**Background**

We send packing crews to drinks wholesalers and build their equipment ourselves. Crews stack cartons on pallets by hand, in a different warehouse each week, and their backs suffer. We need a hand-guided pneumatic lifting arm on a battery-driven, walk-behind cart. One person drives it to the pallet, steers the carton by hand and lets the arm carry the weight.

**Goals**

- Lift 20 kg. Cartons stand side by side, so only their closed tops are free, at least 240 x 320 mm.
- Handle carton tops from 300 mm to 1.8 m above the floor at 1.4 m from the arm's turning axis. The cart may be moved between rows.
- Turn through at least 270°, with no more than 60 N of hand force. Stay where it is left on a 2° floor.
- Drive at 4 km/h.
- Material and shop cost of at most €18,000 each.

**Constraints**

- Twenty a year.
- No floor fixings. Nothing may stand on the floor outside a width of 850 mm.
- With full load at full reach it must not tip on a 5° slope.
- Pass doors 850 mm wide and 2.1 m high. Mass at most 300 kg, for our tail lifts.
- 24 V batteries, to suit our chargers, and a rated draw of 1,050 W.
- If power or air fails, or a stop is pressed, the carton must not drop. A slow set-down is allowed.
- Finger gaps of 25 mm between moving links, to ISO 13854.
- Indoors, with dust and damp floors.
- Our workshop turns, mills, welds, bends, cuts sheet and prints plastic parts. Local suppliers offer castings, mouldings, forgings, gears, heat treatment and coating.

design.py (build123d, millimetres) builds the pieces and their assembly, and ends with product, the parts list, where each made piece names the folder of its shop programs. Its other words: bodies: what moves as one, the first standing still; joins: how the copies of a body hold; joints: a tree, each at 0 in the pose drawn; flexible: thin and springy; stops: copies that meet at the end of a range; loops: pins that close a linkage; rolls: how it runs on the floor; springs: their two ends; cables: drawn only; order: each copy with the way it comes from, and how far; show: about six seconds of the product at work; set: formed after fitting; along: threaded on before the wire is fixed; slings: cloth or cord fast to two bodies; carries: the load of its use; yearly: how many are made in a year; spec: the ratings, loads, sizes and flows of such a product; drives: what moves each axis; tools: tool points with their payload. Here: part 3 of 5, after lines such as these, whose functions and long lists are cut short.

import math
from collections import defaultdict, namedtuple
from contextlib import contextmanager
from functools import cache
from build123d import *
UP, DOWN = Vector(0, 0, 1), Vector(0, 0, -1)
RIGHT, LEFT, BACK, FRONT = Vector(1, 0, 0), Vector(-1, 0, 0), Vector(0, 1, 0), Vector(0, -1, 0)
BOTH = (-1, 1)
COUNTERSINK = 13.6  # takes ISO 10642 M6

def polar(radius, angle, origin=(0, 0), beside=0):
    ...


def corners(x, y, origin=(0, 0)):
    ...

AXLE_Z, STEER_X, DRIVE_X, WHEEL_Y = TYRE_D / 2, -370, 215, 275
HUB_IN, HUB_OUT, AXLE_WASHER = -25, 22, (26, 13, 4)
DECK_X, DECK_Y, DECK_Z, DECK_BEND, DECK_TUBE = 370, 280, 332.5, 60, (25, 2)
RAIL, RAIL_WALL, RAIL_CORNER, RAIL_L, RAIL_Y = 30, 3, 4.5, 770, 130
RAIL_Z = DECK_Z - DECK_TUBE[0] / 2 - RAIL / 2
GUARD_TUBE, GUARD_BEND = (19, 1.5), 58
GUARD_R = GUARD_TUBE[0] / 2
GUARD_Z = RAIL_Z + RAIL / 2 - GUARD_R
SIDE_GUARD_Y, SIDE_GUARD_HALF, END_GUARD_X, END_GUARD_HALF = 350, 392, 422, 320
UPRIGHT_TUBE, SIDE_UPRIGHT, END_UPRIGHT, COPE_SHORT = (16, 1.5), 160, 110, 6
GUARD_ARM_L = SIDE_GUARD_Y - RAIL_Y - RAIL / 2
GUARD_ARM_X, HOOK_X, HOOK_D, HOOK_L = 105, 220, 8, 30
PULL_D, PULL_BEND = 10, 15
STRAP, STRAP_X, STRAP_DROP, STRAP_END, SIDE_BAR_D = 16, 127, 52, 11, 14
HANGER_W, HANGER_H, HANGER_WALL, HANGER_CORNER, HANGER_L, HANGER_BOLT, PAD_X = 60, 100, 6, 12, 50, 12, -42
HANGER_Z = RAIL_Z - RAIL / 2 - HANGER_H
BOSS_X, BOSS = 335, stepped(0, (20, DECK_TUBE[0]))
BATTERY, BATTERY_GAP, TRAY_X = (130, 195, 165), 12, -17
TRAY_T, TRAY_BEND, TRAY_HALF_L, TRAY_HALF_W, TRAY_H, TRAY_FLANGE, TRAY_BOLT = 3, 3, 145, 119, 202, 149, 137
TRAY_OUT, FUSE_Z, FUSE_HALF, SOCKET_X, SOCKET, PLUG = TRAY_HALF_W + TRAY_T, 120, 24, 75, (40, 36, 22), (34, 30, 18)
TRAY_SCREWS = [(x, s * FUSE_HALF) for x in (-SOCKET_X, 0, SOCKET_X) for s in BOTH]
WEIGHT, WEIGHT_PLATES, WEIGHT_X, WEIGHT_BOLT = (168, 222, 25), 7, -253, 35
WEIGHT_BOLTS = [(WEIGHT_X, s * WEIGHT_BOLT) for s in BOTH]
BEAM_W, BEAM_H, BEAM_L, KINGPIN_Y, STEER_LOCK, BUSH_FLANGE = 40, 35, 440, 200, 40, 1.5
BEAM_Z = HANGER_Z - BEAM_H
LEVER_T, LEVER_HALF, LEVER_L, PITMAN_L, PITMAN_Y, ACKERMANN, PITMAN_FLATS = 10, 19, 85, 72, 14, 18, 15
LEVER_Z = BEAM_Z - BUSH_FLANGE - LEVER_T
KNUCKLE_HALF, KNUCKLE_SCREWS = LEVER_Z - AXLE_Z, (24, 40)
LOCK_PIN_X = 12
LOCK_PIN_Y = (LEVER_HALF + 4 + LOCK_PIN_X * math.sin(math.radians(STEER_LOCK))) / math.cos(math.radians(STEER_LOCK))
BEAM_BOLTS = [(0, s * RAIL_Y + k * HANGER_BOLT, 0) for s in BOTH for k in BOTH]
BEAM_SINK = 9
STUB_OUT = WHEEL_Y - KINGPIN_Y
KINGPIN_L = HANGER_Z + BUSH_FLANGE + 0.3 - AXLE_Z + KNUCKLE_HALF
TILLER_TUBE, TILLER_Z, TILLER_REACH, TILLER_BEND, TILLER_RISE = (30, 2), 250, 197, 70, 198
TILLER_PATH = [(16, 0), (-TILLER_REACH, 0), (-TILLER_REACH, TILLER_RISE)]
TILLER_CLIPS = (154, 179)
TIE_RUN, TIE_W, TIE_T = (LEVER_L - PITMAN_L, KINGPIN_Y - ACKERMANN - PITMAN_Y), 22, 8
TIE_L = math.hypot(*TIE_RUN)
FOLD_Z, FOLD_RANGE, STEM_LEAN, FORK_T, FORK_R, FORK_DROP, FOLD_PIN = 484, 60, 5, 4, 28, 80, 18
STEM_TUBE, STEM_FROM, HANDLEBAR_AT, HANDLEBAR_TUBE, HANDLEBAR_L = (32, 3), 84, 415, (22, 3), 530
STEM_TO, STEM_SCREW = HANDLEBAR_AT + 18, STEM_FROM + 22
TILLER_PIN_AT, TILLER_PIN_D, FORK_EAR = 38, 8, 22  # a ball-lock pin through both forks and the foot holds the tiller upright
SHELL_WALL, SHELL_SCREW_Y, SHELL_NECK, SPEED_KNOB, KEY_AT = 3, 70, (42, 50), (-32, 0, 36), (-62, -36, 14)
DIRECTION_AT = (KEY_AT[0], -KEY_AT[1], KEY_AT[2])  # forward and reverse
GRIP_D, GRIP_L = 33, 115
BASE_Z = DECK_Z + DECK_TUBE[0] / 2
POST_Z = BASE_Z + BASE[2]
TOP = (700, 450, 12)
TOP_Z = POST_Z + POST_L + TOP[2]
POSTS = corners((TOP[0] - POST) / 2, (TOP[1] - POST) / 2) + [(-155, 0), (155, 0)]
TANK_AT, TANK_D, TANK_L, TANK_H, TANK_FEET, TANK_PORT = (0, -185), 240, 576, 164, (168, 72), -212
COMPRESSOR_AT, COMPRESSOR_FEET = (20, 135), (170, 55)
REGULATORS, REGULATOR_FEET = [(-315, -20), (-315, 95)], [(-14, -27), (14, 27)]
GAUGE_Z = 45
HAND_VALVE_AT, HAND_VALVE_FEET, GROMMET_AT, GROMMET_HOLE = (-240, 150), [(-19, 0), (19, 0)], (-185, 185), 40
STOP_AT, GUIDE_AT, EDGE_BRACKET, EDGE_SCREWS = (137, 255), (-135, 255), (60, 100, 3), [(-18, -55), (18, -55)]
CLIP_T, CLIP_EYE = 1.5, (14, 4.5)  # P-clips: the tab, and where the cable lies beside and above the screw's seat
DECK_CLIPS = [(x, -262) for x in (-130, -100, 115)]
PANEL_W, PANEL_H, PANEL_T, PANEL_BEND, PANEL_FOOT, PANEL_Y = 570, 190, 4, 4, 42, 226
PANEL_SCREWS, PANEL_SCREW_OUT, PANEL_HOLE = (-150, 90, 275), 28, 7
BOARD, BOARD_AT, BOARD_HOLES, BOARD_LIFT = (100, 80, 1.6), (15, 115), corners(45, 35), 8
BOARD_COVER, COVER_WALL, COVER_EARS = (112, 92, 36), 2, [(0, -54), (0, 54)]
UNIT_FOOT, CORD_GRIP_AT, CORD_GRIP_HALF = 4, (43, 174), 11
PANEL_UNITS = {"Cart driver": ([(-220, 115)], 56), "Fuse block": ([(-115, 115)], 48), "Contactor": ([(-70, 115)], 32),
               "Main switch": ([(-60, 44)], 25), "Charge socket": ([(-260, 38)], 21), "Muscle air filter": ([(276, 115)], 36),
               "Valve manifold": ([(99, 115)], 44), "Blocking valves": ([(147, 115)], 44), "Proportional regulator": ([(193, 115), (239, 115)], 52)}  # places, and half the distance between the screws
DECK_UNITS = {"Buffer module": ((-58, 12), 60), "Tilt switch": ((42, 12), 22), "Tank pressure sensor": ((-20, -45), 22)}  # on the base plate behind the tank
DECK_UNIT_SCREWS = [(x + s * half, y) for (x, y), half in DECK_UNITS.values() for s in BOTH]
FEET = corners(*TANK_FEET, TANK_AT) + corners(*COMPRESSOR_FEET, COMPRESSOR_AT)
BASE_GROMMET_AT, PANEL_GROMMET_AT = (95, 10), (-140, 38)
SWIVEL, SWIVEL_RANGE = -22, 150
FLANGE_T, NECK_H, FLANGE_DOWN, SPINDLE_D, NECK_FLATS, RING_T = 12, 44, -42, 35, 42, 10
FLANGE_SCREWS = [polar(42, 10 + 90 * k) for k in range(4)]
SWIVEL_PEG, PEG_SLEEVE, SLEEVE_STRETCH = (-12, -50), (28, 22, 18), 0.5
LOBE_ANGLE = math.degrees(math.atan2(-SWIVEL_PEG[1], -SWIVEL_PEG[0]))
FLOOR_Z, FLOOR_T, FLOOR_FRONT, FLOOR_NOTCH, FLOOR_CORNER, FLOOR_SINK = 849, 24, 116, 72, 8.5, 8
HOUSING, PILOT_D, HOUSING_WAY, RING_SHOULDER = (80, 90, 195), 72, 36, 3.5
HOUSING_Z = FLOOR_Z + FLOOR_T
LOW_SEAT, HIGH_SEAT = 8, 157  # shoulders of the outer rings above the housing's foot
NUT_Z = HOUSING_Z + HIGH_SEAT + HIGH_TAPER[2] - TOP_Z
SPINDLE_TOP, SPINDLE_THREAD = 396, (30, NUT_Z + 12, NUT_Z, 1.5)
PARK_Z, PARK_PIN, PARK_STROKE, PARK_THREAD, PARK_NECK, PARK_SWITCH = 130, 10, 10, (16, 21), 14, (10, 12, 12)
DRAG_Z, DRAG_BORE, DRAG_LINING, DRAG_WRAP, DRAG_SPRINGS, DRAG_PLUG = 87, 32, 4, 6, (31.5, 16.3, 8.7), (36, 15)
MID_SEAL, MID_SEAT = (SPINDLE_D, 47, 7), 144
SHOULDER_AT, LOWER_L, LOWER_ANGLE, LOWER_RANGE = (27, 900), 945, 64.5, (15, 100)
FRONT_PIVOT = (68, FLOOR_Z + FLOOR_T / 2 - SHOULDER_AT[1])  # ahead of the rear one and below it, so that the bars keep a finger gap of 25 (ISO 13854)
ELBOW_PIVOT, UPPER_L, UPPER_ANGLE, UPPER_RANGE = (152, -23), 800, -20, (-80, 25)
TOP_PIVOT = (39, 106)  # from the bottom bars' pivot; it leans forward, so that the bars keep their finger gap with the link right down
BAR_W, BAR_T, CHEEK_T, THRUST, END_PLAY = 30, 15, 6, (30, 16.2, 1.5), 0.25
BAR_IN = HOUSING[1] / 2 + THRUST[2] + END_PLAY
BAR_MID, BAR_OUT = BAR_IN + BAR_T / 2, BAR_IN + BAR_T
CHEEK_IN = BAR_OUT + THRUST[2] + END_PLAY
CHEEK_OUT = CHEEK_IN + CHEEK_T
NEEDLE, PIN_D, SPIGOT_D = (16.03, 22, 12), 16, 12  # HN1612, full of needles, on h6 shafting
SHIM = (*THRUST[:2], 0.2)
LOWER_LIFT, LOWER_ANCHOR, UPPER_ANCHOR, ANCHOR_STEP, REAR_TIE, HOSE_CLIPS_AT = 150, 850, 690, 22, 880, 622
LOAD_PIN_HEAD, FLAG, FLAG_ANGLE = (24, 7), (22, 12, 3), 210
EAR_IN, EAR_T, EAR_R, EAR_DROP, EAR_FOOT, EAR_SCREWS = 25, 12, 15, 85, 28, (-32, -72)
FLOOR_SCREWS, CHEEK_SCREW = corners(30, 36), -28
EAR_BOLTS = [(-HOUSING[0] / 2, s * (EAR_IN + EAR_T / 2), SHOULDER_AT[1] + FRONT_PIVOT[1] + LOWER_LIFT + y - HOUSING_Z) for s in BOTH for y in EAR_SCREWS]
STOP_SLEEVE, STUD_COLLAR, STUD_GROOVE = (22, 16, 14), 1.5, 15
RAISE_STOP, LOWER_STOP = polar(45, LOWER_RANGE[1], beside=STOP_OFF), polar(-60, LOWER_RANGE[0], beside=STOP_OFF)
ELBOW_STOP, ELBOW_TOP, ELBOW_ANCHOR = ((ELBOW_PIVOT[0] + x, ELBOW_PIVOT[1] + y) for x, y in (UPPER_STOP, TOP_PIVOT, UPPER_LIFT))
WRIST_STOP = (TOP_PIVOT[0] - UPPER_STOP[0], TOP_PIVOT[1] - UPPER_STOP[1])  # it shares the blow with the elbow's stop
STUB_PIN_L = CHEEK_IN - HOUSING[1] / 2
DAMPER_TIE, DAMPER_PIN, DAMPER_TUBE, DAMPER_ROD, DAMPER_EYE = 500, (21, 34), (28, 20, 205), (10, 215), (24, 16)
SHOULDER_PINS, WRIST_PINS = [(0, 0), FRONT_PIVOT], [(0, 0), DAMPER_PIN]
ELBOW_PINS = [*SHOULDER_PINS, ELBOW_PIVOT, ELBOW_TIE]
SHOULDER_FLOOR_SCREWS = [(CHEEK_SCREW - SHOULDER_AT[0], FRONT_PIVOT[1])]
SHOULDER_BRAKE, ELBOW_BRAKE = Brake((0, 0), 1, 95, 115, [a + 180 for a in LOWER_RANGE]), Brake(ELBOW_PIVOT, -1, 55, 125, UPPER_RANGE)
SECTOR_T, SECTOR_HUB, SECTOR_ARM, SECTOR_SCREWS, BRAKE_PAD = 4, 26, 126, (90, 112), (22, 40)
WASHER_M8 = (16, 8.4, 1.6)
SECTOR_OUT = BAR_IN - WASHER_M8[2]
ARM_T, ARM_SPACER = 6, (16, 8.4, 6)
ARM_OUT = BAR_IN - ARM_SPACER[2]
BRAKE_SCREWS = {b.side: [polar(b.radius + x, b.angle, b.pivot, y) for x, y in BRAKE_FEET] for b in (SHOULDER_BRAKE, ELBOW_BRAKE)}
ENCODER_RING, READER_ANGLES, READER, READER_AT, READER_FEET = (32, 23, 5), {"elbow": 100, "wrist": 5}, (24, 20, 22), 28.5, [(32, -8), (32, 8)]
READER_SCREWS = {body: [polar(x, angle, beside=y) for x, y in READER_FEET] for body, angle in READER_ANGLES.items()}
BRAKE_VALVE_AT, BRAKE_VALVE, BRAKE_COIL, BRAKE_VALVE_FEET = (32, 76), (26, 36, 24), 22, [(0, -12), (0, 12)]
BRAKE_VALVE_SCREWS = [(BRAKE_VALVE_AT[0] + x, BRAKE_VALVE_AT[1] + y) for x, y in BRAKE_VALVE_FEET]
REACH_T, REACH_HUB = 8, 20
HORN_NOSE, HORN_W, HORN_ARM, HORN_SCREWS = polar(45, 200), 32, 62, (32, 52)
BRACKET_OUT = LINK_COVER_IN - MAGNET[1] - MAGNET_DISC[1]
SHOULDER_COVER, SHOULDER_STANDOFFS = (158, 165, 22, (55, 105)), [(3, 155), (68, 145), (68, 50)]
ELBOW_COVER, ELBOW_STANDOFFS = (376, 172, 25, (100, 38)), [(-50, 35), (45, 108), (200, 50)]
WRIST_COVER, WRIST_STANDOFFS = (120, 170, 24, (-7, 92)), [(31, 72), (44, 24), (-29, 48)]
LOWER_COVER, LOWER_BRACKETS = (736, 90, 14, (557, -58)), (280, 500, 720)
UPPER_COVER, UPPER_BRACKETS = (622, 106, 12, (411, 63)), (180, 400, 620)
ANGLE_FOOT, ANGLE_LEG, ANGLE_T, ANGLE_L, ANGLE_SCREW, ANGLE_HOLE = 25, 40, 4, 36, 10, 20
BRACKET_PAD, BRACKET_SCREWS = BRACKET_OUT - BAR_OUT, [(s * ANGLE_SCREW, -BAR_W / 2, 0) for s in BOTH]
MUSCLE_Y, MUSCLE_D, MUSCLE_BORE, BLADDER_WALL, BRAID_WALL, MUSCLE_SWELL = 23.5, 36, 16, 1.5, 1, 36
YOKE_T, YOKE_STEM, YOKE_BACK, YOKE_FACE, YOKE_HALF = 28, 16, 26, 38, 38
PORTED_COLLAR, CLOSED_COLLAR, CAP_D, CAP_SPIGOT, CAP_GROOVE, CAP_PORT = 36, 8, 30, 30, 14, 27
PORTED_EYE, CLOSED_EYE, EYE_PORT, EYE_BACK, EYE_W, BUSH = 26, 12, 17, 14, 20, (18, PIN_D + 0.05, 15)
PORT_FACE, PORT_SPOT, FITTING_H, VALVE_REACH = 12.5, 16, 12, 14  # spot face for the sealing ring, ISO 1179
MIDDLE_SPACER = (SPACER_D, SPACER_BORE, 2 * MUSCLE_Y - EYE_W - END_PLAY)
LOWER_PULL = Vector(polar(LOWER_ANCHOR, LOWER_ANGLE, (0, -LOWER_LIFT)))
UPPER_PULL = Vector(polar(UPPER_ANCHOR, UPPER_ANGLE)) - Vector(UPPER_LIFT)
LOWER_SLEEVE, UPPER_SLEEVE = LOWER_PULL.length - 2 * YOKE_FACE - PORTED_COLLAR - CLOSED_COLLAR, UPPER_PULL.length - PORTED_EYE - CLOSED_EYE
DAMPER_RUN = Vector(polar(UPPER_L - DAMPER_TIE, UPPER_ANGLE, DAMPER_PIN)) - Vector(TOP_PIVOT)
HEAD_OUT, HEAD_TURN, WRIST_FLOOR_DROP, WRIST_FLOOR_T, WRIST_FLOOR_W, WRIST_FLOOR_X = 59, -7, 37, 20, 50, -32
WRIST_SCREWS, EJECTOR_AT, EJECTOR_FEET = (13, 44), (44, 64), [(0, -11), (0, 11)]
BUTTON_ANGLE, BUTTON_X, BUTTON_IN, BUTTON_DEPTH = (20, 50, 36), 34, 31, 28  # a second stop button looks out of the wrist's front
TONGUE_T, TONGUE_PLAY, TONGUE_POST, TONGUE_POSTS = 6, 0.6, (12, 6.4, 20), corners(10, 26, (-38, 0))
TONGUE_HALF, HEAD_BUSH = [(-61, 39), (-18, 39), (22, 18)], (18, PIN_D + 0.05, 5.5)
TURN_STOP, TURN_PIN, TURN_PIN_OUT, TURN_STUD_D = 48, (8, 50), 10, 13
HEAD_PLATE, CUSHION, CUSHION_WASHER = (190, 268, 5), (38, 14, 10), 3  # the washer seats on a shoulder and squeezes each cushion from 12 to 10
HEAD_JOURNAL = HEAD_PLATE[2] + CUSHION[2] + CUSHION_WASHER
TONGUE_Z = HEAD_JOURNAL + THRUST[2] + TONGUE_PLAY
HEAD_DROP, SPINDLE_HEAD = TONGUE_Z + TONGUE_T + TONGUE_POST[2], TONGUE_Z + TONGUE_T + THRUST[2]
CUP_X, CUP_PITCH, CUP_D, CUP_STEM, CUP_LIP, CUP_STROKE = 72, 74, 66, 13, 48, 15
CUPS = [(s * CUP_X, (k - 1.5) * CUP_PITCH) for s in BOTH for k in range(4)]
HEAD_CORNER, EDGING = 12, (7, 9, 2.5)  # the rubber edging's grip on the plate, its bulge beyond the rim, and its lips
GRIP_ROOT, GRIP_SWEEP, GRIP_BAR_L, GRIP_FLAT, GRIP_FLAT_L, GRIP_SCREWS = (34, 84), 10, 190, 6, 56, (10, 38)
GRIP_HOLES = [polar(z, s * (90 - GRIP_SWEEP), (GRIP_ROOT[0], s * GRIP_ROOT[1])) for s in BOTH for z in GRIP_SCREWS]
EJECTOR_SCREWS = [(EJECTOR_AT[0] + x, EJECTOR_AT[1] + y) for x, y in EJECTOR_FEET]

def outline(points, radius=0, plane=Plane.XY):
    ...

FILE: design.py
def head_edging(size, middle):
    """The rubber round the cup plate's rim, as far as it lies in a rectangle."""
    grip, bulge, lip = EDGING
    length, width, high = HEAD_PLATE
    with BuildPart() as edging:
        with BuildSketch(Plane.XY.offset(-lip)):
            RectangleRounded(length + 2 * bulge, width + 2 * bulge, HEAD_CORNER + bulge)
            RectangleRounded(length - 2 * grip, width - 2 * grip, HEAD_CORNER - grip, mode=Mode.SUBTRACT)
            with Locations(middle):
                Rectangle(*size, mode=Mode.INTERSECT)
        extrude(amount=high + 2 * lip)
        with BuildSketch():
            RectangleRounded(length, width, HEAD_CORNER)
        extrude(amount=high, mode=Mode.SUBTRACT)
    return edging.part


def make_suction_cup():
    outside = [(24, -8), (26, -11), (26, -15), (19, -20), (26.5, -25), (19, -30), (26.5, -35), (21, -40), (CUP_D / 2, -CUP_LIP)]
    with BuildPart() as cup:
        revolve(outline([(15, -8), *outside, *[(r - 3, z) for r, z in outside[:1:-1]], (15, -14)], plane=Plane.XZ), Axis.Z)
    return cup.part


# ======== Where everything goes, in the order of assembly. Every machine screw without a lock nut is set with thread lock.
PLACES, BODIES, JOINS, STEPS = defaultdict(list), defaultdict(list), [], [[]]
FLIP = Rot(180, 0, 0)


def frame(origin, x, z):
    return Plane(origin, x_dir=x, z_dir=z).location


def spot(place, *xyz):
    return (place * Pos(*xyz)).position


def way(place, direction=UP):
    return spot(place, *direction) - place.position


def fit(piece, body, places, come=UP, travel=60, to=None, by="press"):
    """Adds copies to a body and to the order, and gives their names. They come from the side "come" of their own frame, and are joined to the copies "to"."""
    names, steps = [], defaultdict(list)
    for place in [places] if isinstance(places, Location) else places:
        PLACES[piece].append(place)
        names.append(f"{piece}-{len(PLACES[piece])}")
        steps[tuple(round(v, 6) + 0 for v in way(place, come))].append(names[-1])
    BODIES[body] += names
    STEPS[-1] += [{"put": put, "from": side, "travel": travel} for side, put in steps.items()]
    JOINS.extend([name, other, by] for name in names for other in to or ())
    return names


@contextmanager
def bench(name, come, travel):
    """What is fitted inside is built aside, and goes in as one."""
    STEPS.append([])
    yield
    steps = STEPS.pop()
    STEPS[-1] += [{"group": name, "steps": steps}, {"put": ["@" + name], "from": come, "travel": travel}]


@contextmanager
def as_sold(come, travel):
    """The parts of one bought unit go in together."""
    STEPS.append([])
    yield
    steps = STEPS.pop()
    STEPS[-1].append({"put": [name for step in steps for name in step["put"]], "from": come, "travel": travel})


def round_corner(move):
    """The last step gets a first move, square to its way in."""
    step = STEPS[-1].pop()
    STEPS[-1].append({"put": step["put"], "path": [Vector(step["from"]) * step["travel"], move]})

def outward(place, spots, half):
    """Places on both sides of a frame's middle plane, with z pointing away from it."""
    return [place * Pos(x, y) * side * Pos(0, 0, half) for side in (Pos(), FLIP) for x, y in spots]


# ---- Chassis, MIG welded in a jig and powder coated as one; plugs and side bars follow
hoop = fit("Deck hoop", "cart", Pos(0, 0, DECK_Z))
hoop += fit("Deck hoop", "cart", Pos(0, 0, DECK_Z) * Rot(0, 0, 180), BACK, to=hoop, by="weld")
rails = {s: fit("Chassis rail", "cart", Pos(0, s * RAIL_Y, RAIL_Z), DOWN, to=[hoop[s < 0]], by="weld") for s in BOTH}
for s in BOTH:
    fit("Deck boss", "cart", [Pos(k * BOSS_X, s * RAIL_Y, RAIL_Z + RAIL / 2) for k in BOTH], to=rails[s], by="weld")
SIDE_GUARDS = [frame((0, s * SIDE_GUARD_Y, GUARD_Z), LEFT * s, BACK * s) for s in BOTH]
END_GUARDS = [frame((s * END_GUARD_X, 0, GUARD_Z), BACK * s, RIGHT * s) for s in BOTH]
open_arms = []
for n, guard in enumerate(SIDE_GUARDS + END_GUARDS):
    piece, upright, arm_x = ("Side guard", SIDE_UPRIGHT, GUARD_ARM_X) if n < 2 else ("End guard", END_UPRIGHT, RAIL_Y + RAIL / 2 + GUARD_R)
    arms = [fit("Guard arm", "cart", at, FRONT, to=rails[1 if at.position.Y > 0 else -1], by="weld") for at in (guard * Pos(k * arm_x, 0) * Rot(0, 90, 0) for k in (1, -1))]
    if n >= 2:
        open_arms += [(arm, guard * Pos(k * arm_x, 0, -GUARD_ARM_L) * FLIP) for arm, k in zip(arms, (1, -1))]
    with bench(f"guard {n + 1}", way(guard), 60):
        bows = []
        for k, half in enumerate((guard, guard * Rot(0, 180, 0))):
            with bench(f"guard {n + 1}, half {k + 1}", way(half, RIGHT), 40):
                bow = fit(piece, "cart", half, to=arms[k] + bows, by="weld")
                fit("Guard upright", "cart", half * Pos(upright, 0) * Rot(0, 0, 90) * Rot(90, 0, 0), DOWN, upright + 20, to=bow, by="weld")
                if n < 2:
                    fit("Rope peg", "cart", half * frame((HOOK_X, 2 * GUARD_BEND - GUARD_R, 0), RIGHT, FRONT), BACK, to=bow, by="weld")
            bows += bow
        if n < 2:
            fit("Lashing bow", "cart", guard * Pos(0, -GUARD_R - PULL_D / 2), FRONT, to=bows, by="weld")
for s in BOTH:
    fit("Axle hanger", "cart", [Pos(x, s * RAIL_Y, HANGER_Z) for x in (STEER_X, DRIVE_X + PAD_X)], DOWN, to=rails[s], by="weld")
for s in BOTH:
    fit("Rail plug", "cart", outward(frame((0, s * RAIL_Y, RAIL_Z), UP, RIGHT), [(0, 0)], RAIL_L / 2), travel=16, to=rails[s])
for arm, at in open_arms:
    fit("Guard arm plug", "cart", at, travel=20, to=arm)
for guard in SIDE_GUARDS:
    straps = [guard * Pos(k * STRAP_X, 0, GUARD_R + STRAP / 2) for k in BOTH]
    bar = guard * Pos(0, -STRAP_DROP, GUARD_R + STRAP / 2) * Rot(0, 90, 0)
    fit("Side bar hanger", "cart", straps)
    fit("Button screw M6x45", "cart", [at * Pos(0, 0, STRAP / 2) for at in straps])
    fit("Lock nut M6", "cart", [at * FLIP * Pos(0, 0, STRAP / 2 + 2 * GUARD_R) for at in straps], travel=15)
    fit("Side bar", "cart", bar, LEFT)
    fit("Button screw M6x25", "cart", outward(bar, [(0, 0)], STRAP_X + STRAP / 2), travel=30)

# ---- Steered axle
STEER = Pos(STEER_X, 0, LEVER_Z)
SIDES = {-1: "near", 1: "far"}
FOLD = Pos(STEER_X - TILLER_REACH, 0, FOLD_Z)
STEM = FOLD * Rot(0, -STEM_LEAN, 0)
HANDLEBAR = STEM * Pos(0, 0, HANDLEBAR_AT)
TILLER_CLIP_SEATS = [frame((STEER_X - TILLER_REACH + TILLER_TUBE[0] / 2, 0, TILLER_Z + z), DOWN, RIGHT) for z in TILLER_CLIPS]
with bench("axle beam", DOWN, 80):
    beam = fit("Axle beam", "cart", Pos(STEER_X, 0, BEAM_Z))
    fit("Kingpin bush", "cart", outward(Pos(STEER_X, 0, BEAM_Z + BEAM_H / 2), [(0, y) for y in (-KINGPIN_Y, 0, KINGPIN_Y)], BEAM_H / 2), to=beam)
    fit("Steering stop pin", "cart", [Pos(STEER_X + LOCK_PIN_X, s * LOCK_PIN_Y, BEAM_Z - 9) for s in BOTH], DOWN, to=beam)
    with bench("tiller post", UP, 80):
        shaft = fit("Steering shaft", "tiller post", STEER)
        tube = fit("Tiller tube", "tiller post", frame((STEER_X, 0, TILLER_Z), RIGHT, FRONT), LEFT, to=shaft, by="weld")
        fit("Tiller fork", "tiller post", [FOLD * frame((0, y, 0), RIGHT, FRONT) for y in (-TILLER_TUBE[0] / 2, TILLER_TUBE[0] / 2 + FORK_T)], BACK, to=tube, by="weld")
        fit("Tiller tube plug", "tiller post", frame((STEER_X + TILLER_PATH[0][0], 0, TILLER_Z), UP, RIGHT), to=tube)
        fit("Button screw M4x40", "tiller post", [at * FLIP * Pos(0, 0, TILLER_TUBE[0]) for at in TILLER_CLIP_SEATS])
        fit("P-clip", "tiller post", TILLER_CLIP_SEATS)
        fit("Lock nut M4", "tiller post", [at * Pos(0, 0, CLIP_T) for at in TILLER_CLIP_SEATS])
fit("Cap screw M8x45", "cart", [Pos(STEER_X, y, BEAM_Z + BEAM_SINK) * FLIP for _, y, _ in BEAM_BOLTS])
for s in BOTH:
    fit("Lock nut M8", "cart", [Pos(STEER_X, y, HANGER_Z + HANGER_WALL) for _, y, _ in BEAM_BOLTS if y * s > 0], travel=15)
    round_corner(BACK * s * 150)
fit("Pitman arm", "tiller post", STEER, DOWN)
fit("Axle washer", "tiller post", STEER * FLIP)
fit("Lock nut M12", "tiller post", STEER * FLIP * Pos(0, 0, AXLE_WASHER[2]))
for s, side in SIDES.items():
    knuckle, wheel, link = f"{side} knuckle", f"{side} steered wheel", f"{side} tie link"
    pivot, hub = Pos(STEER_X, s * KINGPIN_Y, AXLE_Z), frame((STEER_X, s * WHEEL_Y, AXLE_Z), LEFT * s, BACK * s)
    with bench(knuckle, DOWN, 80):
        stub = fit("Stub axle", knuckle, hub * Pos(0, 0, -STUB_OUT))
        fit("Kingpin", knuckle, pivot * Pos(0, 0, -KNUCKLE_HALF), DOWN, 90, to=stub)
        fit("Steering arm", knuckle, pivot * Pos(0, 0, KNUCKLE_HALF) * (Pos() if s > 0 else Pos(0, 0, LEVER_T) * FLIP), UP * s)
        fit("Cap screw M8x35", knuckle, [pivot * Pos(0, -s * y, -KNUCKLE_HALF) * FLIP for y in KNUCKLE_SCREWS])
    fit("Kingpin screw", knuckle, pivot * Pos(0, 0, KINGPIN_L - KNUCKLE_HALF), travel=25)
    tie = STEER * frame((PITMAN_L, s * PITMAN_Y, -TIE_T - 2), (TIE_RUN[0], s * TIE_RUN[1]), UP)
    with bench(link, DOWN, 40):
        strip = fit("Tie link", link, tie)
        fit("Tie link bush", link, [tie * Pos(x, 0, TIE_T) for x in (0, TIE_L)], to=strip)
    for body, x in (("tiller post", 0), (knuckle, TIE_L)):
        fit("Tie link screw", body, tie * Pos(x, 0) * FLIP)
    with bench(wheel, BACK * s, 90):
        with as_sold(UP, 0):
            disc = fit("Steered wheel disc", wheel, hub)
            fit("Wheel rim", wheel, hub)
            fit("Tyre", wheel, hub)
        for z, come in ((HUB_IN, -1), (HUB_OUT - 12, 1)):
            with as_sold(BACK * s * come, 40):
                fit("Wheel bearing outer ring", wheel, hub * Pos(0, 0, z), to=disc)
                fit("Wheel bearing inner ring", knuckle, hub * Pos(0, 0, z))
            if come < 0:
                fit("Wheel bearing spacer", knuckle, hub * Pos(0, 0, HUB_IN + 12))
    fit("Axle washer", knuckle, hub * Pos(0, 0, HUB_OUT))
    fit("Lock nut M12", knuckle, hub * Pos(0, 0, HUB_OUT + AXLE_WASHER[2]))

# ---- Driven axle
DRIVE_HUBS = {s: frame((DRIVE_X, s * WHEEL_Y, AXLE_Z), UP, BACK * s) for s in BOTH}
with as_sold(DOWN, 120):
    fit("Transaxle", "cart", Pos(DRIVE_X, 0, AXLE_Z))
    for s, side in SIDES.items():
        fit("Transaxle half shaft", f"{side} drive wheel", DRIVE_HUBS[s])
fit("Cap screw M8x30", "cart", [Pos(DRIVE_X + PAD_X, y, HANGER_Z - 10) * FLIP for _, y, _ in BEAM_BOLTS])
fit("Lock nut M8", "cart", [Pos(DRIVE_X + PAD_X, y, HANGER_Z + HANGER_WALL) for _, y, _ in BEAM_BOLTS], travel=15)
for s, hub in DRIVE_HUBS.items():
    wheel = f"{SIDES[s]} drive wheel"
    fit("Wheel key", wheel, hub, RIGHT, 20)
    with as_sold(BACK * s, 90):
        fit("Drive wheel disc", wheel, hub)
        fit("Wheel rim", wheel, hub)
        fit("Tyre", wheel, hub)
    fit("Axle washer", wheel, hub * Pos(0, 0, HUB_OUT))
    fit("Lock nut M12", wheel, hub * Pos(0, 0, HUB_OUT + AXLE_WASHER[2]))

# ---- Folding tiller
SPEED_DIAL, KEY_SWITCH, DIRECTION_SWITCH = HANDLEBAR * Pos(SPEED_KNOB), HANDLEBAR * frame(KEY_AT, UP, LEFT), HANDLEBAR * frame(DIRECTION_AT, UP, LEFT)
TILLER_PIN = STEM * frame((0, TILLER_TUBE[0] / 2 + FORK_T, TILLER_PIN_AT), RIGHT, BACK)
THROTTLE = HANDLEBAR * frame((0, GRIP_L + 16 - HANDLEBAR_L / 2, 0), DOWN, FRONT)
with bench("tiller", UP, 90):
    stem = fit("Tiller stem", "tiller", STEM)
    handlebar = fit("Handlebar", "tiller", HANDLEBAR, BACK, 300, to=stem, by="weld")  # TIG
    fit("Lower tiller shell", "tiller", HANDLEBAR, DOWN, 360)
    with bench("upper shell", way(HANDLEBAR), 50):
        fit("Upper tiller shell", "tiller", HANDLEBAR)
        for piece, at in (("Speed dial", SPEED_DIAL), ("Key switch", KEY_SWITCH), ("Direction switch", DIRECTION_SWITCH)):
            fit(piece, "tiller", at)
            fit(piece + " nut", "tiller", at * FLIP * Pos(0, 0, SHELL_WALL), travel=25)
    fit("Shell screw", "tiller", [HANDLEBAR * Pos(0, s * SHELL_SCREW_Y, -17) * FLIP for s in BOTH])
    fit("Throttle lever", "tiller", THROTTLE, travel=150, to=handlebar, by="clamp")
    fit("Tiller grip", "tiller", outward(HANDLEBAR * Rot(90, 0, 0), [(0, 0)], HANDLEBAR_L / 2 - GRIP_L + 5), travel=120, to=handlebar)
    foot = fit("Stem foot", "tiller", STEM, DOWN)
    fit("Button screw M6x45", "tiller", STEM * frame((0, -STEM_TUBE[0] / 2, STEM_SCREW), RIGHT, FRONT))
    fit("Lock nut M6", "tiller", STEM * frame((0, STEM_TUBE[0] / 2, STEM_SCREW), RIGHT, BACK))
fit("Fold stop pin", "tiller", STEM * frame((0, 20, FOLD_PIN), RIGHT, FRONT), to=foot)
fit("Fold knob with stud", "tiller", FOLD * frame((0, -TILLER_TUBE[0] / 2 - FORK_T, 0), RIGHT, FRONT))
fit("Fold knob", "tiller", FOLD * frame((0, TILLER_TUBE[0] / 2 + FORK_T, 0), RIGHT, BACK))
fit("Tiller lock pin", "tiller lock pin", TILLER_PIN)

# ---- Battery tray
TRAY = Pos(TRAY_X, 0, RAIL_Z - RAIL / 2 - TRAY_H) * Rot(0, 0, 90)
BATTERIES = [TRAY * Rot(0, 0, turn) * Pos((BATTERY[0] + BATTERY_GAP) / 2, 0, TRAY_T) for turn in (0, 180)]
TRAY_WALL = TRAY * frame((0, -TRAY_OUT, FUSE_Z), RIGHT, FRONT)
SOCKETS = [TRAY_WALL * Rot(0, 0, turn) * Pos(SOCKET_X, 0) for turn in (0, 180)]
with bench("battery tray", DOWN, 180):
    tray = fit("Battery tray", "cart", TRAY)
    fit("Battery cradle", "cart", TRAY * Pos(0, 0, TRAY_T), travel=180, to=tray, by="glue")
    fit("Battery fuse", "cart", TRAY_WALL)
    for at in SOCKETS:
        with as_sold(way(at), 40):
            fit("Battery socket", "cart", at)
            fit("Battery plug", "cart", at)
    fit("Button screw M4x8", "cart", [TRAY_WALL * Pos(x, y, UNIT_FOOT) for x, y in TRAY_SCREWS])
fit("Cap screw M8x20", "cart", [TRAY * Pos(x, y, TRAY_H + RAIL_WALL) for x, y in corners(RAIL_Y, TRAY_BOLT)])
for s in BOTH:
    fit("Lock nut M8", "cart", [TRAY * Pos(s * RAIL_Y, k * TRAY_BOLT, TRAY_H - TRAY_T) * FLIP for k in BOTH], travel=44)
    round_corner(BACK * s * 400)
hold_down = fit("Battery clamp", "cart", TRAY * Pos(0, 0, TRAY_T + BATTERY[2]))

# ---- Base plate with posts, counterweight, tank, compressor and valve panel
TANK, COMPRESSOR = Pos(*TANK_AT, POST_Z), Pos(*COMPRESSOR_AT, POST_Z)
MANIFOLD, PRESSURE_SWITCH = TANK * Pos(TANK_PORT, 0, TANK_H + TANK_D / 2 + 8), COMPRESSOR * Pos(205, 0, 230)
PANEL = frame((0, PANEL_Y, POST_Z), LEFT, BACK)
BOARD_SEAT, CORD_GRIP = PANEL * Pos(*BOARD_AT, PANEL_T), PANEL * Pos(*CORD_GRIP_AT, PANEL_T) * Rot(0, 0, 90)
DECK_SEATS = {piece: Pos(*at, POST_Z) * Rot(0, 0, 90) for piece, (at, _) in DECK_UNITS.items()}
DECK_CLIP_SEATS = [frame((x, y, BASE_Z), LEFT, DOWN) for x, y in DECK_CLIPS]
with bench("deck", UP, 320):
    base = fit("Base plate", "cart", Pos(0, 0, BASE_Z))
    fit("Cable bush", "cart", Pos(*BASE_GROMMET_AT, POST_Z), to=base)
    fit("P-clip", "cart", DECK_CLIP_SEATS)
    fit("Button screw M4x30", "cart", [at * Pos(0, 0, CLIP_T) for at in DECK_CLIP_SEATS])
    fit("Frame post", "cart", [Pos(x, y, POST_Z) for x, y in POSTS])
    fit("Cap screw M12x35", "cart", [Pos(x, y, BASE_Z) * FLIP for x, y in POSTS])
    fit("Cap screw M12x210", "cart", [Pos(x, y, POST_Z) for x, y in WEIGHT_BOLTS], travel=220)
    for k in range(WEIGHT_PLATES):
        fit("Counterweight plate", "cart", Pos(WEIGHT_X, 0, BASE_Z - (k + 1) * WEIGHT[2]), DOWN, 200)
    fit("Lock nut M12", "cart", [Pos(x, y, BASE_Z - WEIGHT_PLATES * WEIGHT[2]) * FLIP for x, y in WEIGHT_BOLTS])
    for piece, at in DECK_SEATS.items():
        fit(piece, "cart", at)
    fit("Button screw M4x12", "cart", [Pos(x, y, POST_Z + UNIT_FOOT) for x, y in DECK_UNIT_SCREWS])
    with as_sold(UP, 450):
        fit("Air tank", "cart", TANK)
        fit("Tank foot", "cart", [TANK * Pos(x, y) for x, y in corners(*TANK_FEET)])
        fit("Tank manifold", "cart", MANIFOLD)
        fit("Tank gauge", "cart", MANIFOLD * Pos(47, 0, 4))
        fit("Tank gauge dial", "cart", MANIFOLD * Pos(47, 0, 27))
    with as_sold(UP, 450):
        fit("Compressor receiver", "cart", COMPRESSOR)
        fit("Compressor foot", "cart", [COMPRESSOR * Pos(x, y) for x, y in corners(*COMPRESSOR_FEET)])
        fit("Compressor motor", "cart", COMPRESSOR)
        fit("Compressor pump", "cart", COMPRESSOR)
        fit("Compressor end bell", "cart", COMPRESSOR * Pos(65, 0, 249) * Rot(0, 90, 0))
        fit("Compressor pressure switch", "cart", PRESSURE_SWITCH)
    fit("Cap screw M8x20", "cart", [Pos(x, y, BASE_Z) * FLIP for x, y in FEET])
    panel = fit("Valve panel", "cart", PANEL)
    fit("Cap screw M6x12", "cart", [Pos(-x, PANEL_Y + PANEL_SCREW_OUT, POST_Z + PANEL_T) for x in PANEL_SCREWS])
    fit("Cable bush", "cart", PANEL * Pos(PANEL_GROMMET_AT) * FLIP, travel=14, to=panel)
    for piece, (spots, half) in PANEL_UNITS.items():
        fit(piece, "cart", [PANEL * Pos(x, y, PANEL_T) for x, y in spots])
        fit("Button screw M4x8", "cart", [PANEL * Pos(x, y + s * half, PANEL_T + UNIT_FOOT) for x, y in spots for s in BOTH])
    fit("Board standoff", "cart", [BOARD_SEAT * Pos(x, y) for x, y in BOARD_HOLES])
    fit("Controller board", "cart", BOARD_SEAT * Pos(0, 0, BOARD_LIFT))
    fit("Cap screw M3x6", "cart", [BOARD_SEAT * Pos(x, y, BOARD_LIFT + BOARD[2]) for x, y in BOARD_HOLES])
    fit("Board cover", "cart", BOARD_SEAT)
    fit("Button screw M4x8", "cart", [BOARD_SEAT * Pos(x, y, UNIT_FOOT) for x, y in COVER_EARS])
    fit("Cord grip", "cart", CORD_GRIP)
    fit("Button screw M4x8", "cart", [CORD_GRIP * Pos(0, s * CORD_GRIP_HALF, UNIT_FOOT) for s in BOTH])
for s in BOTH:
    fit("Button screw M10x25", "cart", [Pos(s * BOSS_X, k * RAIL_Y, POST_Z) for k in BOTH], travel=120)
    round_corner(RIGHT * s * 400)

# ---- Top plate with regulators and the fixed half of the swivel
ON_TOP, STOP_SEAT, GUIDE_SEAT = Pos(0, 0, TOP_Z), Pos(*STOP_AT, TOP_Z - TOP[2]), Pos(*GUIDE_AT, TOP_Z - TOP[2])
RING = ON_TOP * Pos(0, 0, NECK_H) * Rot(0, 0, LOBE_ANGLE)
FILTER = Pos(-238, -246, 715)
with bench("top plate", UP, 80):
    top = fit("Top plate", "cart", ON_TOP * Pos(0, 0, -TOP[2]))
    fit("Cable bush", "cart", ON_TOP * Pos(GROMMET_AT), to=top)
    for piece, at in (("Stop button bracket", STOP_SEAT), ("Cable guide", GUIDE_SEAT)):
        bracket = fit(piece, "cart", at * Pos(0, 0, -EDGE_BRACKET[2]), DOWN)
        fit("Cap screw M6x12", "cart", [at * Pos(x, y, -EDGE_BRACKET[2]) * FLIP for x, y in EDGE_SCREWS])
    fit("Cable bush", "cart", GUIDE_SEAT, to=bracket)
    fit("Emergency stop button", "cart", STOP_SEAT)
    fit("Stop button nut", "cart", STOP_SEAT * FLIP * Pos(0, 0, EDGE_BRACKET[2]))
    for at in (ON_TOP * Pos(p) for p in REGULATORS):
        with as_sold(UP, 40):
            fit("Pressure regulator", "cart", at)
            fit("Regulator knob", "cart", at * frame((-30, 0, 22), UP, LEFT))
            fit("Regulator gauge", "cart", at * Pos(0, 0, GAUGE_Z))
            fit("Regulator gauge dial", "cart", at * Pos(0, 0, GAUGE_Z + 23))
        fit("Cap screw M6x12", "cart", [at * Pos(x, y, UNIT_FOOT) for x, y in REGULATOR_FEET])
    with as_sold(UP, 40):
        valve = fit("Shut-off valve", "cart", ON_TOP * Pos(HAND_VALVE_AT))
        fit("Shut-off valve knob", "cart", ON_TOP * Pos(*HAND_VALVE_AT, 26), to=valve)
    fit("Cap screw M6x12", "cart", [ON_TOP * Pos(HAND_VALVE_AT) * Pos(x, y, UNIT_FOOT) for x, y in HAND_VALVE_FEET])
fit("Cap screw M12x35", "cart", [ON_TOP * Pos(p) for p in POSTS])
fit("Line filter", "cart", FILTER, FRONT)
with bench("spindle", UP, 70):
    flange = fit("Swivel flange", "cart", ON_TOP)
    spindle = fit("Swivel spindle", "cart", ON_TOP, DOWN, 450, to=flange)
fit("Button screw M10x25", "cart", [ON_TOP * Pos(x, y, FLANGE_T) for x, y in FLANGE_SCREWS])
fit("Swivel stop ring", "cart", RING, travel=360)
fit("Swivel collar", "cart", RING * Pos(0, 0, RING_T), travel=360)

# ---- Frames of the boom
TURRET = Rot(0, 0, SWIVEL) * Pos(0, 0, HOUSING_Z)
SHOULDER = Rot(0, 0, SWIVEL) * Plane.XZ.location * Pos(SHOULDER_AT)
REAR, FORE = (SHOULDER * Pos(p) * Rot(0, 0, LOWER_ANGLE) for p in SHOULDER_PINS)
EARS = SHOULDER * Pos(FRONT_PIVOT) * Pos(0, LOWER_LIFT)
ELBOW = SHOULDER * Pos(polar(LOWER_L, LOWER_ANGLE))
BOTTOM, TOPMOST = (ELBOW * Pos(p) * Rot(0, 0, UPPER_ANGLE) for p in (ELBOW_PIVOT, ELBOW_TOP))
WRIST = ELBOW * Pos(polar(UPPER_L, UPPER_ANGLE, ELBOW_PIVOT))
WRIST_FLOOR = WRIST * frame((HEAD_OUT, -WRIST_FLOOR_DROP, 0), RIGHT, BACK)
TONGUE = WRIST_FLOOR * Pos(0, 0, TONGUE_Z - HEAD_DROP)
HEAD = WRIST_FLOOR * Pos(0, 0, -HEAD_DROP) * Rot(0, 0, HEAD_TURN)
NEAR = way(SHOULDER)
LOWER_MUSCLE, UPPER_MUSCLE = EARS * frame((0, 0, 0), LOWER_PULL, UP), ELBOW * frame(Vector(ELBOW_ANCHOR), UPPER_PULL, UP)
DAMPER = ELBOW * frame(Vector(polar(DAMPER_TIE, UPPER_ANGLE, ELBOW_TOP)), DAMPER_RUN, UP)
LOAD_PINS = {body: at * Rot(0, 0, FLAG_ANGLE) * FLIP * Pos(0, 0, half) for body, at, half in (("shoulder", EARS, EAR_IN + EAR_T), ("elbow", ELBOW * Pos(ELBOW_ANCHOR), CHEEK_OUT))}

# ---- Swivel housing
LOW_BEARING, HIGH_BEARING = TURRET * Pos(0, 0, LOW_SEAT) * FLIP, TURRET * Pos(0, 0, HIGH_SEAT)
PLUNGER, DRAGS = TURRET * frame((-HOUSING[0] / 2, 0, PARK_Z), UP, LEFT), [TURRET * frame((s * SPINDLE_D / 2, 0, DRAG_Z), UP, RIGHT * s) for s in BOTH]
with bench("swivel housing", UP, 360):
    housing = fit("Swivel housing", "shoulder", TURRET)
    fit("Middle swivel seal", "shoulder", TURRET * Pos(0, 0, MID_SEAT), to=housing)
    fit("Swivel bearing cup", "shoulder", HIGH_BEARING, to=housing)
    with as_sold(DOWN, 50):
        fit("Lower swivel bearing cup", "shoulder", LOW_BEARING, to=housing)
        fit("Lower swivel bearing cone", "cart", LOW_BEARING)
    fit("Lower swivel seal", "shoulder", TURRET * Pos(0, 0, 1 - FLOOR_T), DOWN, to=housing)
    floor = fit("Shoulder floor", "shoulder", TURRET * Pos(0, 0, -FLOOR_T), DOWN)
    fit("Cap screw M8x30", "shoulder", [TURRET * Pos(x, y, FLOOR_SINK - FLOOR_T) * FLIP for x, y in FLOOR_SCREWS])
    fit("Swivel peg sleeve", "shoulder", TURRET * Pos(*SWIVEL_PEG, -FLOOR_T) * FLIP, to=floor)
fit("Swivel bearing cone", "cart", HIGH_BEARING, travel=170)
fit("Bearing lock nut", "cart", ON_TOP * Pos(0, 0, NUT_Z), travel=150)
fit("Upper swivel seal", "shoulder", TURRET * Pos(0, 0, HOUSING[2]) * FLIP, DOWN, 140, to=housing)
fit("Spindle cap", "cart", ON_TOP * Pos(0, 0, SPINDLE_TOP), to=spindle)
with as_sold(way(PLUNGER), 40):
    fit("Parking plunger", "shoulder", PLUNGER)
    fit("Parking pin", "parking pin", PLUNGER)

# ---- The boom is stacked on its pins from the far side to the near side
BARS = {"rear bars": ("Rear bar", REAR, LOWER_L, REAR_TIE), "front bars": ("Front bar", FORE, LOWER_L, LOWER_ANCHOR),
        "bottom bars": ("Bottom bar", BOTTOM, UPPER_L, UPPER_ANCHOR), "top bars": ("Top bar", TOPMOST, UPPER_L, DAMPER_TIE)}
BLOCKS = {"shoulder": (SHOULDER, SHOULDER_PINS, [RAISE_STOP], SHOULDER_STANDOFFS), "elbow": (ELBOW, ELBOW_PINS, [LOWER_STOP, ELBOW_STOP], ELBOW_STANDOFFS), "wrist": (WRIST, WRIST_PINS, [WRIST_STOP], WRIST_STANDOFFS)}
STUB_PINS = {"elbow": ELBOW * Pos(ELBOW_TOP), "wrist": WRIST * Pos(TOP_PIVOT)}
REAR_END, FORE_END = (place * Pos(LOWER_L, 0) * Rot(0, 0, 180) for place in (REAR, FORE))
# On each side of a braked pair of bars: the plate, its thickness, and how far its outer face lies from the middle
BRAKED = {"rear bars": (REAR_END, {-1: ("Torque arm", ARM_T, ARM_OUT), 1: ("Shoulder brake sector", SECTOR_T, SECTOR_OUT)}),
          "bottom bars": (BOTTOM, {-1: ("Brake sector", SECTOR_T, SECTOR_OUT), 1: ("Reach cam", REACH_T, BAR_IN)})}
CALLIPERS = {b.side: ELBOW * Pos(b.pivot) * Rot(0, 0, b.angle) * (Pos() if b.side > 0 else FLIP) * Pos(b.radius, 0, CHEEK_IN) for b in (SHOULDER_BRAKE, ELBOW_BRAKE)}
READERS = {body: BLOCKS[body][0] * Rot(0, 0, angle) * FLIP * Pos(0, 0, CHEEK_IN) for body, angle in READER_ANGLES.items()}
BRAKE_VALVE_SEAT = ELBOW * Pos(BRAKE_VALVE_AT) * FLIP * Pos(0, 0, CHEEK_IN)
WRIST_BUTTON = WRIST * frame((BUTTON_X, EJECTOR_AT[1], -CHEEK_IN), FRONT, LEFT) * Pos(0, 0, ANGLE_T)
HOSE_CLIPS = [TOPMOST * frame((HOSE_CLIPS_AT + s * ANGLE_SCREW, BAR_W / 2, BAR_MID), RIGHT, BACK) for s in BOTH]
EJECTOR = WRIST * Pos(*EJECTOR_AT, CHEEK_IN)
PIVOTS, MUSCLE_VALVES, SLINGS, BLADDERS = {}, defaultdict(dict), [], []


def on_side(place, spots, half, s):
    return [place * Pos(x, y) * (Pos() if s > 0 else FLIP) * Pos(0, 0, half) for x, y in spots]


def layer(place, inner, thickness, s):
    """A flat piece lies the same way up on the near side (1) and on the far side (-1)."""
    return place * Pos(0, 0, inner if s > 0 else -inner - thickness)


def fit_bar(body, s):
    piece, place, length, _ = BARS[body]
    with bench(f"{SIDES[-s]} {piece.lower()}", NEAR, 150):
        bar = fit(piece, body, on_side(place, [(0, 0)], BAR_IN, s) if body == "front bars" else layer(place, BAR_IN, BAR_T, s))
        fit("Needle bearing", body, on_side(place, [(0, 0), (length, 0)], BAR_IN + (BAR_T - NEEDLE[2]) / 2, s), to=bar)
        if body in BRAKED:
            spots, edge = (LOWER_BRACKETS, -1) if body == "rear bars" else (UPPER_BRACKETS, 1)
            seats = [place * frame((x, edge * BAR_W / 2, s * BRACKET_OUT), RIGHT * s * edge, UP * s) for x in spots]
            fit("Panel bracket", body, seats)
            fit("Button screw M4x12", body, [at * Pos(x, y, ANGLE_T - BRACKET_PAD) for at in seats for x, y, _ in BRACKET_SCREWS])
            if s < 0:
                fit("Encoder ring", body, place * Pos(length, 0, -BAR_IN), to=bar, by="glue")
        if body == "top bars" and s > 0:
            fit("P-clip", body, HOSE_CLIPS)
            fit("Button screw M4x8", body, [at * Pos(0, 0, CLIP_T) for at in HOSE_CLIPS])
            for block_body, at in STUB_PINS.items():
                fit("Stub pin", block_body, at * Pos(0, 0, CHEEK_IN) * FLIP)
            close_stub_pins(s)
        if body == "front bars" and s > 0:
            fit("Reach horn", body, layer(FORE_END, BAR_IN - REACH_T, REACH_T, s), DOWN)
            fit("Button screw M8x20 with thread lock", body, on_side(FORE_END, [(x, 0) for x in HORN_SCREWS], REACH_T - BAR_IN, -s))


def close_stub_pins(s):
    for body, place in STUB_PINS.items():
        fit("Thrust washer", body, on_side(place, [(0, 0)], STUB_PIN_L - THRUST[2] - CHEEK_IN, -s), travel=20)
        fit("Stub pin screw", body, on_side(place, [(0, 0)], STUB_PIN_L - CHEEK_IN, -s), travel=20)


def fit_washers(body, face, s, travel=60):
    """A block's thrust washers, on its face at that z, which looks to the near side (1) or the far side (-1). In the shoulder they lie on shims."""
    seats = [BLOCKS[body][0] * Pos(*p, face) * (Pos() if s > 0 else FLIP) for p in BAR_PIVOTS[body]]
    stack = [("Pivot shim", 0), ("Thrust washer", SHIM[2])] if body == "shoulder" else [("Thrust washer", 0)]
    for piece, z in stack[::s]:
        fit(piece, body, [at * Pos(0, 0, z) for at in seats], UP * s, travel)


def fit_packing(body, s):
    """Washers or spacers stand a brake's plate off its bar."""
    end, plates = BRAKED[body]
    out, screws = plates[s][2], [(x, 0) for x in SECTOR_SCREWS]
    for piece, spots in {SECTOR_OUT: [("Thrust washer", [(0, 0)]), ("Washer M8", screws)], ARM_OUT: [("Torque arm spacer", screws)], BAR_IN: []}[out]:
        fit(piece, body, on_side(end, spots, -BAR_IN, -s), DOWN * s, 130)


def fit_torque_tube(body):
    """The tube and its two plates are TIG welded in a jig, on the inner faces. They ride on the pivot pin, which takes the pads' force."""
    end, plates = BRAKED[body]
    fit_packing(body, -1)
    with bench(f"torque tube of the {body}", NEAR, 130):
        tube = fit("Torque tube", body, end * Pos(0, 0, -plates[-1][2]))
        for s, (plate, thickness, out) in plates.items():
            fit(plate, body, layer(end, out - thickness, thickness, s), UP * s, to=tube, by="weld")
    bolt_plate(body, -1)


def bolt_plate(body, s):
    """A spanner reaches these bolts between the bars."""
    end, plates = BRAKED[body]
    _, thickness, out = plates[s]
    fit("Hexagon bolt M8x25" if out == ARM_OUT else "Hexagon bolt M8x20", body, on_side(end, [(x, 0) for x in SECTOR_SCREWS], thickness - out, -s), travel=27)
    round_corner(way(end, FRONT) * 150)


def fit_cheek(body, s):
    place, _, stops, _ = BLOCKS[body]
    with bench(f"{SIDES[-s]} {body} cheek", NEAR * s, 110):
        fit(f"{body.capitalize()} cheek", body, layer(place, CHEEK_IN, CHEEK_T, s))
        for at in on_side(place, stops, -CHEEK_IN, -s):
            fit("Stop sleeve", body, at * Pos(0, 0, STUD_COLLAR), to=fit("Stop stud", body, at))
        fit("Pin screw", body, on_side(place, stops, CHEEK_OUT, s))
        if body in READERS and s < 0:
            fit("Encoder reader", body, READERS[body], DOWN)
            fit("Button screw M4x12", body, on_side(place, READER_SCREWS[body], CHEEK_OUT, s))
            fit("Stub pin", body, STUB_PINS[body] * Pos(0, 0, -CHEEK_IN))
        if body == "elbow" and s < 0:
            fit("Brake valve", body, BRAKE_VALVE_SEAT, DOWN)
            fit("Button screw M4x12", body, on_side(place, BRAKE_VALVE_SCREWS, CHEEK_OUT, s))
            fit_load_pin(body)
        if body == "wrist" and s < 0:
            fit("Wrist button bracket", body, WRIST_BUTTON, BACK)
            fit("Wrist stop button", body, WRIST_BUTTON * Pos(0, BUTTON_IN, -ANGLE_T) * FLIP)
            fit("Wrist button nut", body, WRIST_BUTTON * Pos(0, BUTTON_IN))
            fit("Button screw M4x12", body, on_side(place, EJECTOR_SCREWS, CHEEK_OUT, s))

def fit_load_pin(body):
    fit(f"{body.capitalize()} load pin", body, LOAD_PINS[body], travel=150)
    fit("Button screw M4x8", body, LOAD_PINS[body] * Pos(FLAG[0], 0, FLAG[2]))


def fit_muscle(link, s, come):
    """A ferrule crimps braid and bladder onto each cap. The valve on the side that is fed is a tee, and the other ends the line."""
    m, fixed, moving = MUSCLES[link], f"{link} muscle anchor", f"{link} muscle end"
    axis = m.place * frame((m.face, 0, s * MUSCLE_Y), BACK, RIGHT)
    start, end = axis * Pos(0, 0, m.ported), axis * Pos(0, 0, m.ported + m.sleeve) * FLIP
    with bench(f"{link} muscle {SIDES[-s]}", come, 130):
        cap = fit(f"Ported {m.cap}", fixed, axis)
        with bench(f"{link} sleeve {SIDES[-s]}", way(axis), 40):
            with as_sold(UP, 0):
                bladder = fit(f"{link.capitalize()} muscle bladder", fixed, start, to=cap, by="crimp")
                braid = fit(f"{link.capitalize()} muscle braid", fixed, start, to=bladder, by="crimp")
            fit("Muscle ferrule", fixed, start, DOWN, to=braid + cap, by="crimp")
            ferrule = fit("Muscle ferrule", moving, end, DOWN, to=braid, by="crimp")
        closed = fit(f"Closed {m.cap}", moving, end * Pos(0, 0, -m.closed), DOWN, to=ferrule, by="crimp")
        if m.cap == "eye cap":
            for body, at, eye in ((fixed, axis, cap), (moving, end * Pos(0, 0, -m.closed), closed)):
                fit("Yoke bush", body, at * frame((0, -BUSH[2] / 2, 0), RIGHT, BACK), to=eye)
        MUSCLE_VALVES[link][s] = axis * frame((PORT_FACE, 0, m.port), UP * m.bow, RIGHT)
        fit("Hose-burst valve" if s == m.fed else "Hose-burst elbow", fixed, MUSCLE_VALVES[link][s])
    SLINGS.append([braid[0], fixed, moving])
    BLADDERS.append({"copy": bladder[0], "from": [fixed, start.position], "to": [moving, end.position]})


def fit_calliper(s):
    fit("Brake calliper", "elbow", CALLIPERS[s], RIGHT, 30)
    round_corner(NEAR * 150 if s < 0 else UP * 100)
    fit("Button screw M8x20 with thread lock", "elbow", on_side(ELBOW, BRAKE_SCREWS[s], CHEEK_OUT, s))


def fit_spacers(piece, body, place, sides=BOTH, inner=YOKE_STEM / 2):
    fit(piece, body, [layer(place, inner + END_PLAY / 2, 0, s) * (Pos() if s > 0 else FLIP) for s in sides], UP if len(sides) > 1 else UP * sides[0], 130)


Muscle = namedtuple("Muscle", "place cap face ported port sleeve closed fed bow")  # fed is the side that the air comes to; from there a tube bows ahead (1) or back (-1) to the other
MUSCLES = {"lower": Muscle(LOWER_MUSCLE, "muscle cap", YOKE_FACE, PORTED_COLLAR, CAP_PORT, LOWER_SLEEVE, CLOSED_COLLAR, -1, -1),
           "upper": Muscle(UPPER_MUSCLE, "eye cap", 0, PORTED_EYE, EYE_PORT, UPPER_SLEEVE, CLOSED_EYE, 1, 1)}
BAR_PIVOTS = {"shoulder": SHOULDER_PINS, "elbow": [*ELBOW_PINS[:3], ELBOW_TOP], "wrist": [WRIST_PINS[0], TOP_PIVOT]}
PIN_SCREWS = {body: list(dict.fromkeys(pins + BAR_PIVOTS[body])) for body, (_, pins, _, _) in BLOCKS.items()}
for body, links in (("shoulder", ("rear bars", "front bars")), ("elbow", ("bottom bars", "top bars")), ("wrist", ())):
    place, pins = BLOCKS[body][:2]
    with bench(f"{body} pins", NEAR * -1, 150):
        fit_cheek(body, -1)
        PIVOTS[body] = dict(zip(pins, fit("Pivot pin", body, [place * Pos(p) for p in pins])))
        fit("Pin screw", body, on_side(place, PIN_SCREWS[body], CHEEK_OUT, -1))
        fit_washers(body, -CHEEK_IN, 1, travel=140)
        for link in links:
            fit_bar(link, -1)
        if body == "shoulder":
            fit_washers(body, -HOUSING[1] / 2, -1, travel=140)
    if body == "shoulder":
        fit("Button screw M8x20 with thread lock", body, on_side(place, SHOULDER_FLOOR_SCREWS, CHEEK_OUT, -1))
close_stub_pins(-1)
for body in BRAKED:
    fit_torque_tube(body)
fit_calliper(-1)
for body, p, piece in (("elbow", FRONT_PIVOT, "Horn spacer"), ("wrist", WRIST_PINS[0], "Pivot spacer")):
    fit(piece, body, BLOCKS[body][0] * Pos(*p, END_PLAY - BAR_IN), travel=130, to=[PIVOTS[body][p]])
fit_washers("shoulder", HOUSING[1] / 2, 1)
with bench("lower muscles", NEAR, 130):
    for s in BOTH:
        fit_muscle("lower", s, way(LOWER_MUSCLE, BACK))
        for body, at in (("lower muscle anchor", LOWER_MUSCLE), ("lower muscle end", LOWER_MUSCLE * Pos(LOWER_PULL.length, 0) * Rot(0, 0, 180))):
            if s < 0:
                fit("Yoke bush", body, at * Pos(0, 0, -BUSH[2] / 2), to=fit("Muscle yoke", body, at * Rot(90, 0, 0), LEFT))
            fit("Hexagon bolt M8x25", body, at * frame((YOKE_BACK, 0, s * MUSCLE_Y), UP, LEFT))  # a spanner reaches it, so a muscle is changed in place
    fit("Anchor pin", "front bars", FORE * Pos(LOWER_ANCHOR, 0))
    fit_spacers("Yoke spacer", "front bars", FORE * Pos(LOWER_ANCHOR, 0))
    with bench("far ear", NEAR * -1, 90):
        fit("Anchor ear", "shoulder", layer(EARS, EAR_IN, EAR_T, -1))
        fit_load_pin("shoulder")
        fit_spacers("Ear spacer", "shoulder", EARS, [-1])
    fit_spacers("Ear spacer", "shoulder", EARS, [1])
    fit("Anchor ear", "shoulder", layer(EARS, EAR_IN, EAR_T, 1))
fit("Cap screw M8x100", "shoulder", [TURRET * frame(p, UP, LEFT) for p in EAR_BOLTS], travel=100)
fit("Drag pad", "shoulder", DRAGS)
fit("Drag disc springs", "shoulder", [at * Pos(0, 0, DRAG_LINING) for at in DRAGS])
fit("Drag screw plug", "shoulder", [at * Pos(0, 0, DRAG_LINING + DRAG_SPRINGS[2]) for at in DRAGS])  # 1.4 turns past the first touch
TIES = {body: place * Pos(tie, 0) for body, (_, place, _, tie) in BARS.items()}
for body, at in TIES.items():
    if body != "front bars":
        fit("Anchor pin", body, at, travel=130)
    fit("Hexagon bolt M8x25", body, at * FLIP * Pos(0, 0, BAR_OUT))
EYE_PINS = (("Long eye spacer", "elbow", UPPER_MUSCLE), ("Short eye spacer", "bottom bars", TIES["bottom bars"]))
for s in BOTH:
    if s > 0:
        for _, body, at in EYE_PINS:
            fit("Middle spacer", body, at * Pos(0, 0, -MIDDLE_SPACER[2] / 2), travel=130)
        fit_muscle("upper", s, NEAR)
    for piece, body, at in EYE_PINS:
        fit_spacers(piece, body, at, [s], MUSCLE_Y + EYE_W / 2)
    fit_spacers("Yoke spacer", "top bars", TIES["top bars"], [s])
    fit_spacers("Damper spacer", "wrist", WRIST * Pos(DAMPER_PIN), [s])
    if s < 0:
        fit_muscle("upper", s, NEAR)
        with as_sold(NEAR, 130):
            fit("Damper tube", "damper tube", DAMPER)
            fit("Damper rod", "damper rod", DAMPER * Pos(DAMPER_RUN.length, 0) * Rot(0, 0, 180))
for body in ("front bars", "rear bars", "top bars", "bottom bars"):
    if body in BRAKED:
        fit_packing(body, 1)
    fit_bar(body, 1)
    fit("Hexagon bolt M8x25", body, TIES[body] * Pos(0, 0, BAR_OUT))
    if body in BRAKED:
        bolt_plate(body, 1)

# ---- Wrist floor and suction head
GRIP_BARS = [HEAD * Pos(GRIP_ROOT[0], s * GRIP_ROOT[1], HEAD_PLATE[2] + GRIP_FLAT) * Rot(0, 0, -s * GRIP_SWEEP) * frame((0, 0, 0), LEFT * s, BACK * s) for s in BOTH]
# The lever's blade keeps a finger gap above the carton
GRIP_LEVER, LIFT_ROCKER = (bar * Pos(0, 0, GRIP_FLAT_L + 4) * Rot(0, 0, turn) for bar, turn in zip(GRIP_BARS, (-165, 180)))
TEE_Z, VACUUM_TUBE = CUP_STEM + FITTING_H, (6, 4, 60)
HOSE_TEE, HEAD_HALVES = WRIST_FLOOR * Pos(35, 0, 62), [HEAD, HEAD * Rot(0, 0, 180)]
# What turns with the head lies low enough to pass under the bottom bars; the tall white fittings hang on the wrist's side of the blue tubes
BRANCH_TEES = [half * Pos(0, -1.5 * CUP_PITCH, TEE_Z) * Rot(0, 0, 90) * Rot(0, 60, 0) for half in HEAD_HALVES]
VACUUM_FILTERS = [WRIST_FLOOR * frame((-45, -110 * s, 34), UP, LEFT) for s in BOTH]
with bench("head", DOWN, 80):
    floor = fit("Wrist floor", "wrist", WRIST_FLOOR)
    fit("Head stop pin", "wrist", TONGUE * Pos(-TURN_STOP, 0, -TURN_PIN_OUT), to=floor)
    fit("Tongue post", "wrist", [TONGUE * Pos(x, y, TONGUE_T) for x, y in TONGUE_POSTS], DOWN)
    with bench("tongue", DOWN, 40):
        tongue = fit("Head tongue", "wrist", TONGUE)
        fit("Head bush", "wrist", TONGUE * Pos(0, 0, (TONGUE_T - HEAD_BUSH[2]) / 2), DOWN, to=tongue)
        fit("Thrust washer", "head", HEAD * Pos(0, 0, SPINDLE_HEAD - THRUST[2]))
        fit("Head spindle", "head", HEAD)
    fit("Countersunk screw M6x40", "wrist", [TONGUE * Pos(x, y, COUNTERSINK / 2 - 1.12 * 6) * FLIP for x, y in TONGUE_POSTS])
    fit("Thrust washer", "head", HEAD * Pos(0, 0, HEAD_JOURNAL), DOWN)
    fit("Cushion seat", "head", HEAD * Pos(0, 0, HEAD_PLATE[2] + CUSHION[2]), DOWN, 80)
    fit("Rubber cushion", "head", HEAD * Pos(0, 0, HEAD_PLATE[2]), DOWN)
    with bench("cup plate", DOWN, 70):
        cup_plate = fit("Cup plate", "head", HEAD)
        fit("Rear head edging", "head", HEAD, LEFT, 110, to=cup_plate, by="glue")
        fit("Front head edging", "head", HEAD, RIGHT, to=cup_plate, by="glue")
        fit("Washer M8", "head", HEAD * Pos(TURN_STOP, 0, HEAD_PLATE[2]))
        turn_stud = fit("Cap screw M8x20", "head", HEAD * Pos(TURN_STOP, 0, HEAD_PLATE[2] + WASHER_M8[2]))
        fit("Lock nut M8", "head", HEAD * Pos(TURN_STOP, 0) * FLIP)
        bars = fit("Grip bar", "head", GRIP_BARS, BACK)
        fit("Button screw M6x16 with thread lock", "head", [HEAD * Pos(p) * FLIP for p in GRIP_HOLES])
        for p in CUPS:
            with as_sold(DOWN, 30):
                fit("Suction cup stem", "head", HEAD * Pos(p))
                fit("Suction cup", "head", HEAD * Pos(p))
        fit("Cup nut", "head", [HEAD * Pos(*p, HEAD_PLATE[2]) for p in CUPS])
        elbows = fit("Cup elbow", "head", [half * Pos(s * CUP_X, -CUP_PITCH / 2, CUP_STEM) for half in HEAD_HALVES for s in BOTH])
        fit("Vacuum lever switch", "head", GRIP_LEVER, travel=140, to=bars[:1], by="clamp")
        fit("Lift rocker", "head", LIFT_ROCKER, travel=140, to=bars[1:], by="clamp")
        for at, bar in zip(GRIP_BARS, bars):
            fit("Head grip", "head", at * Pos(0, 0, GRIP_BAR_L - GRIP_L + 5), travel=120, to=[bar])
    fit("Rubber cushion", "head", HEAD * FLIP)
    fit("Cushion washer", "head", HEAD * FLIP * Pos(0, 0, CUSHION[2]))
    fit("Hexagon bolt M8x20", "head", HEAD * FLIP * Pos(0, 0, CUSHION[2] + CUSHION_WASHER))
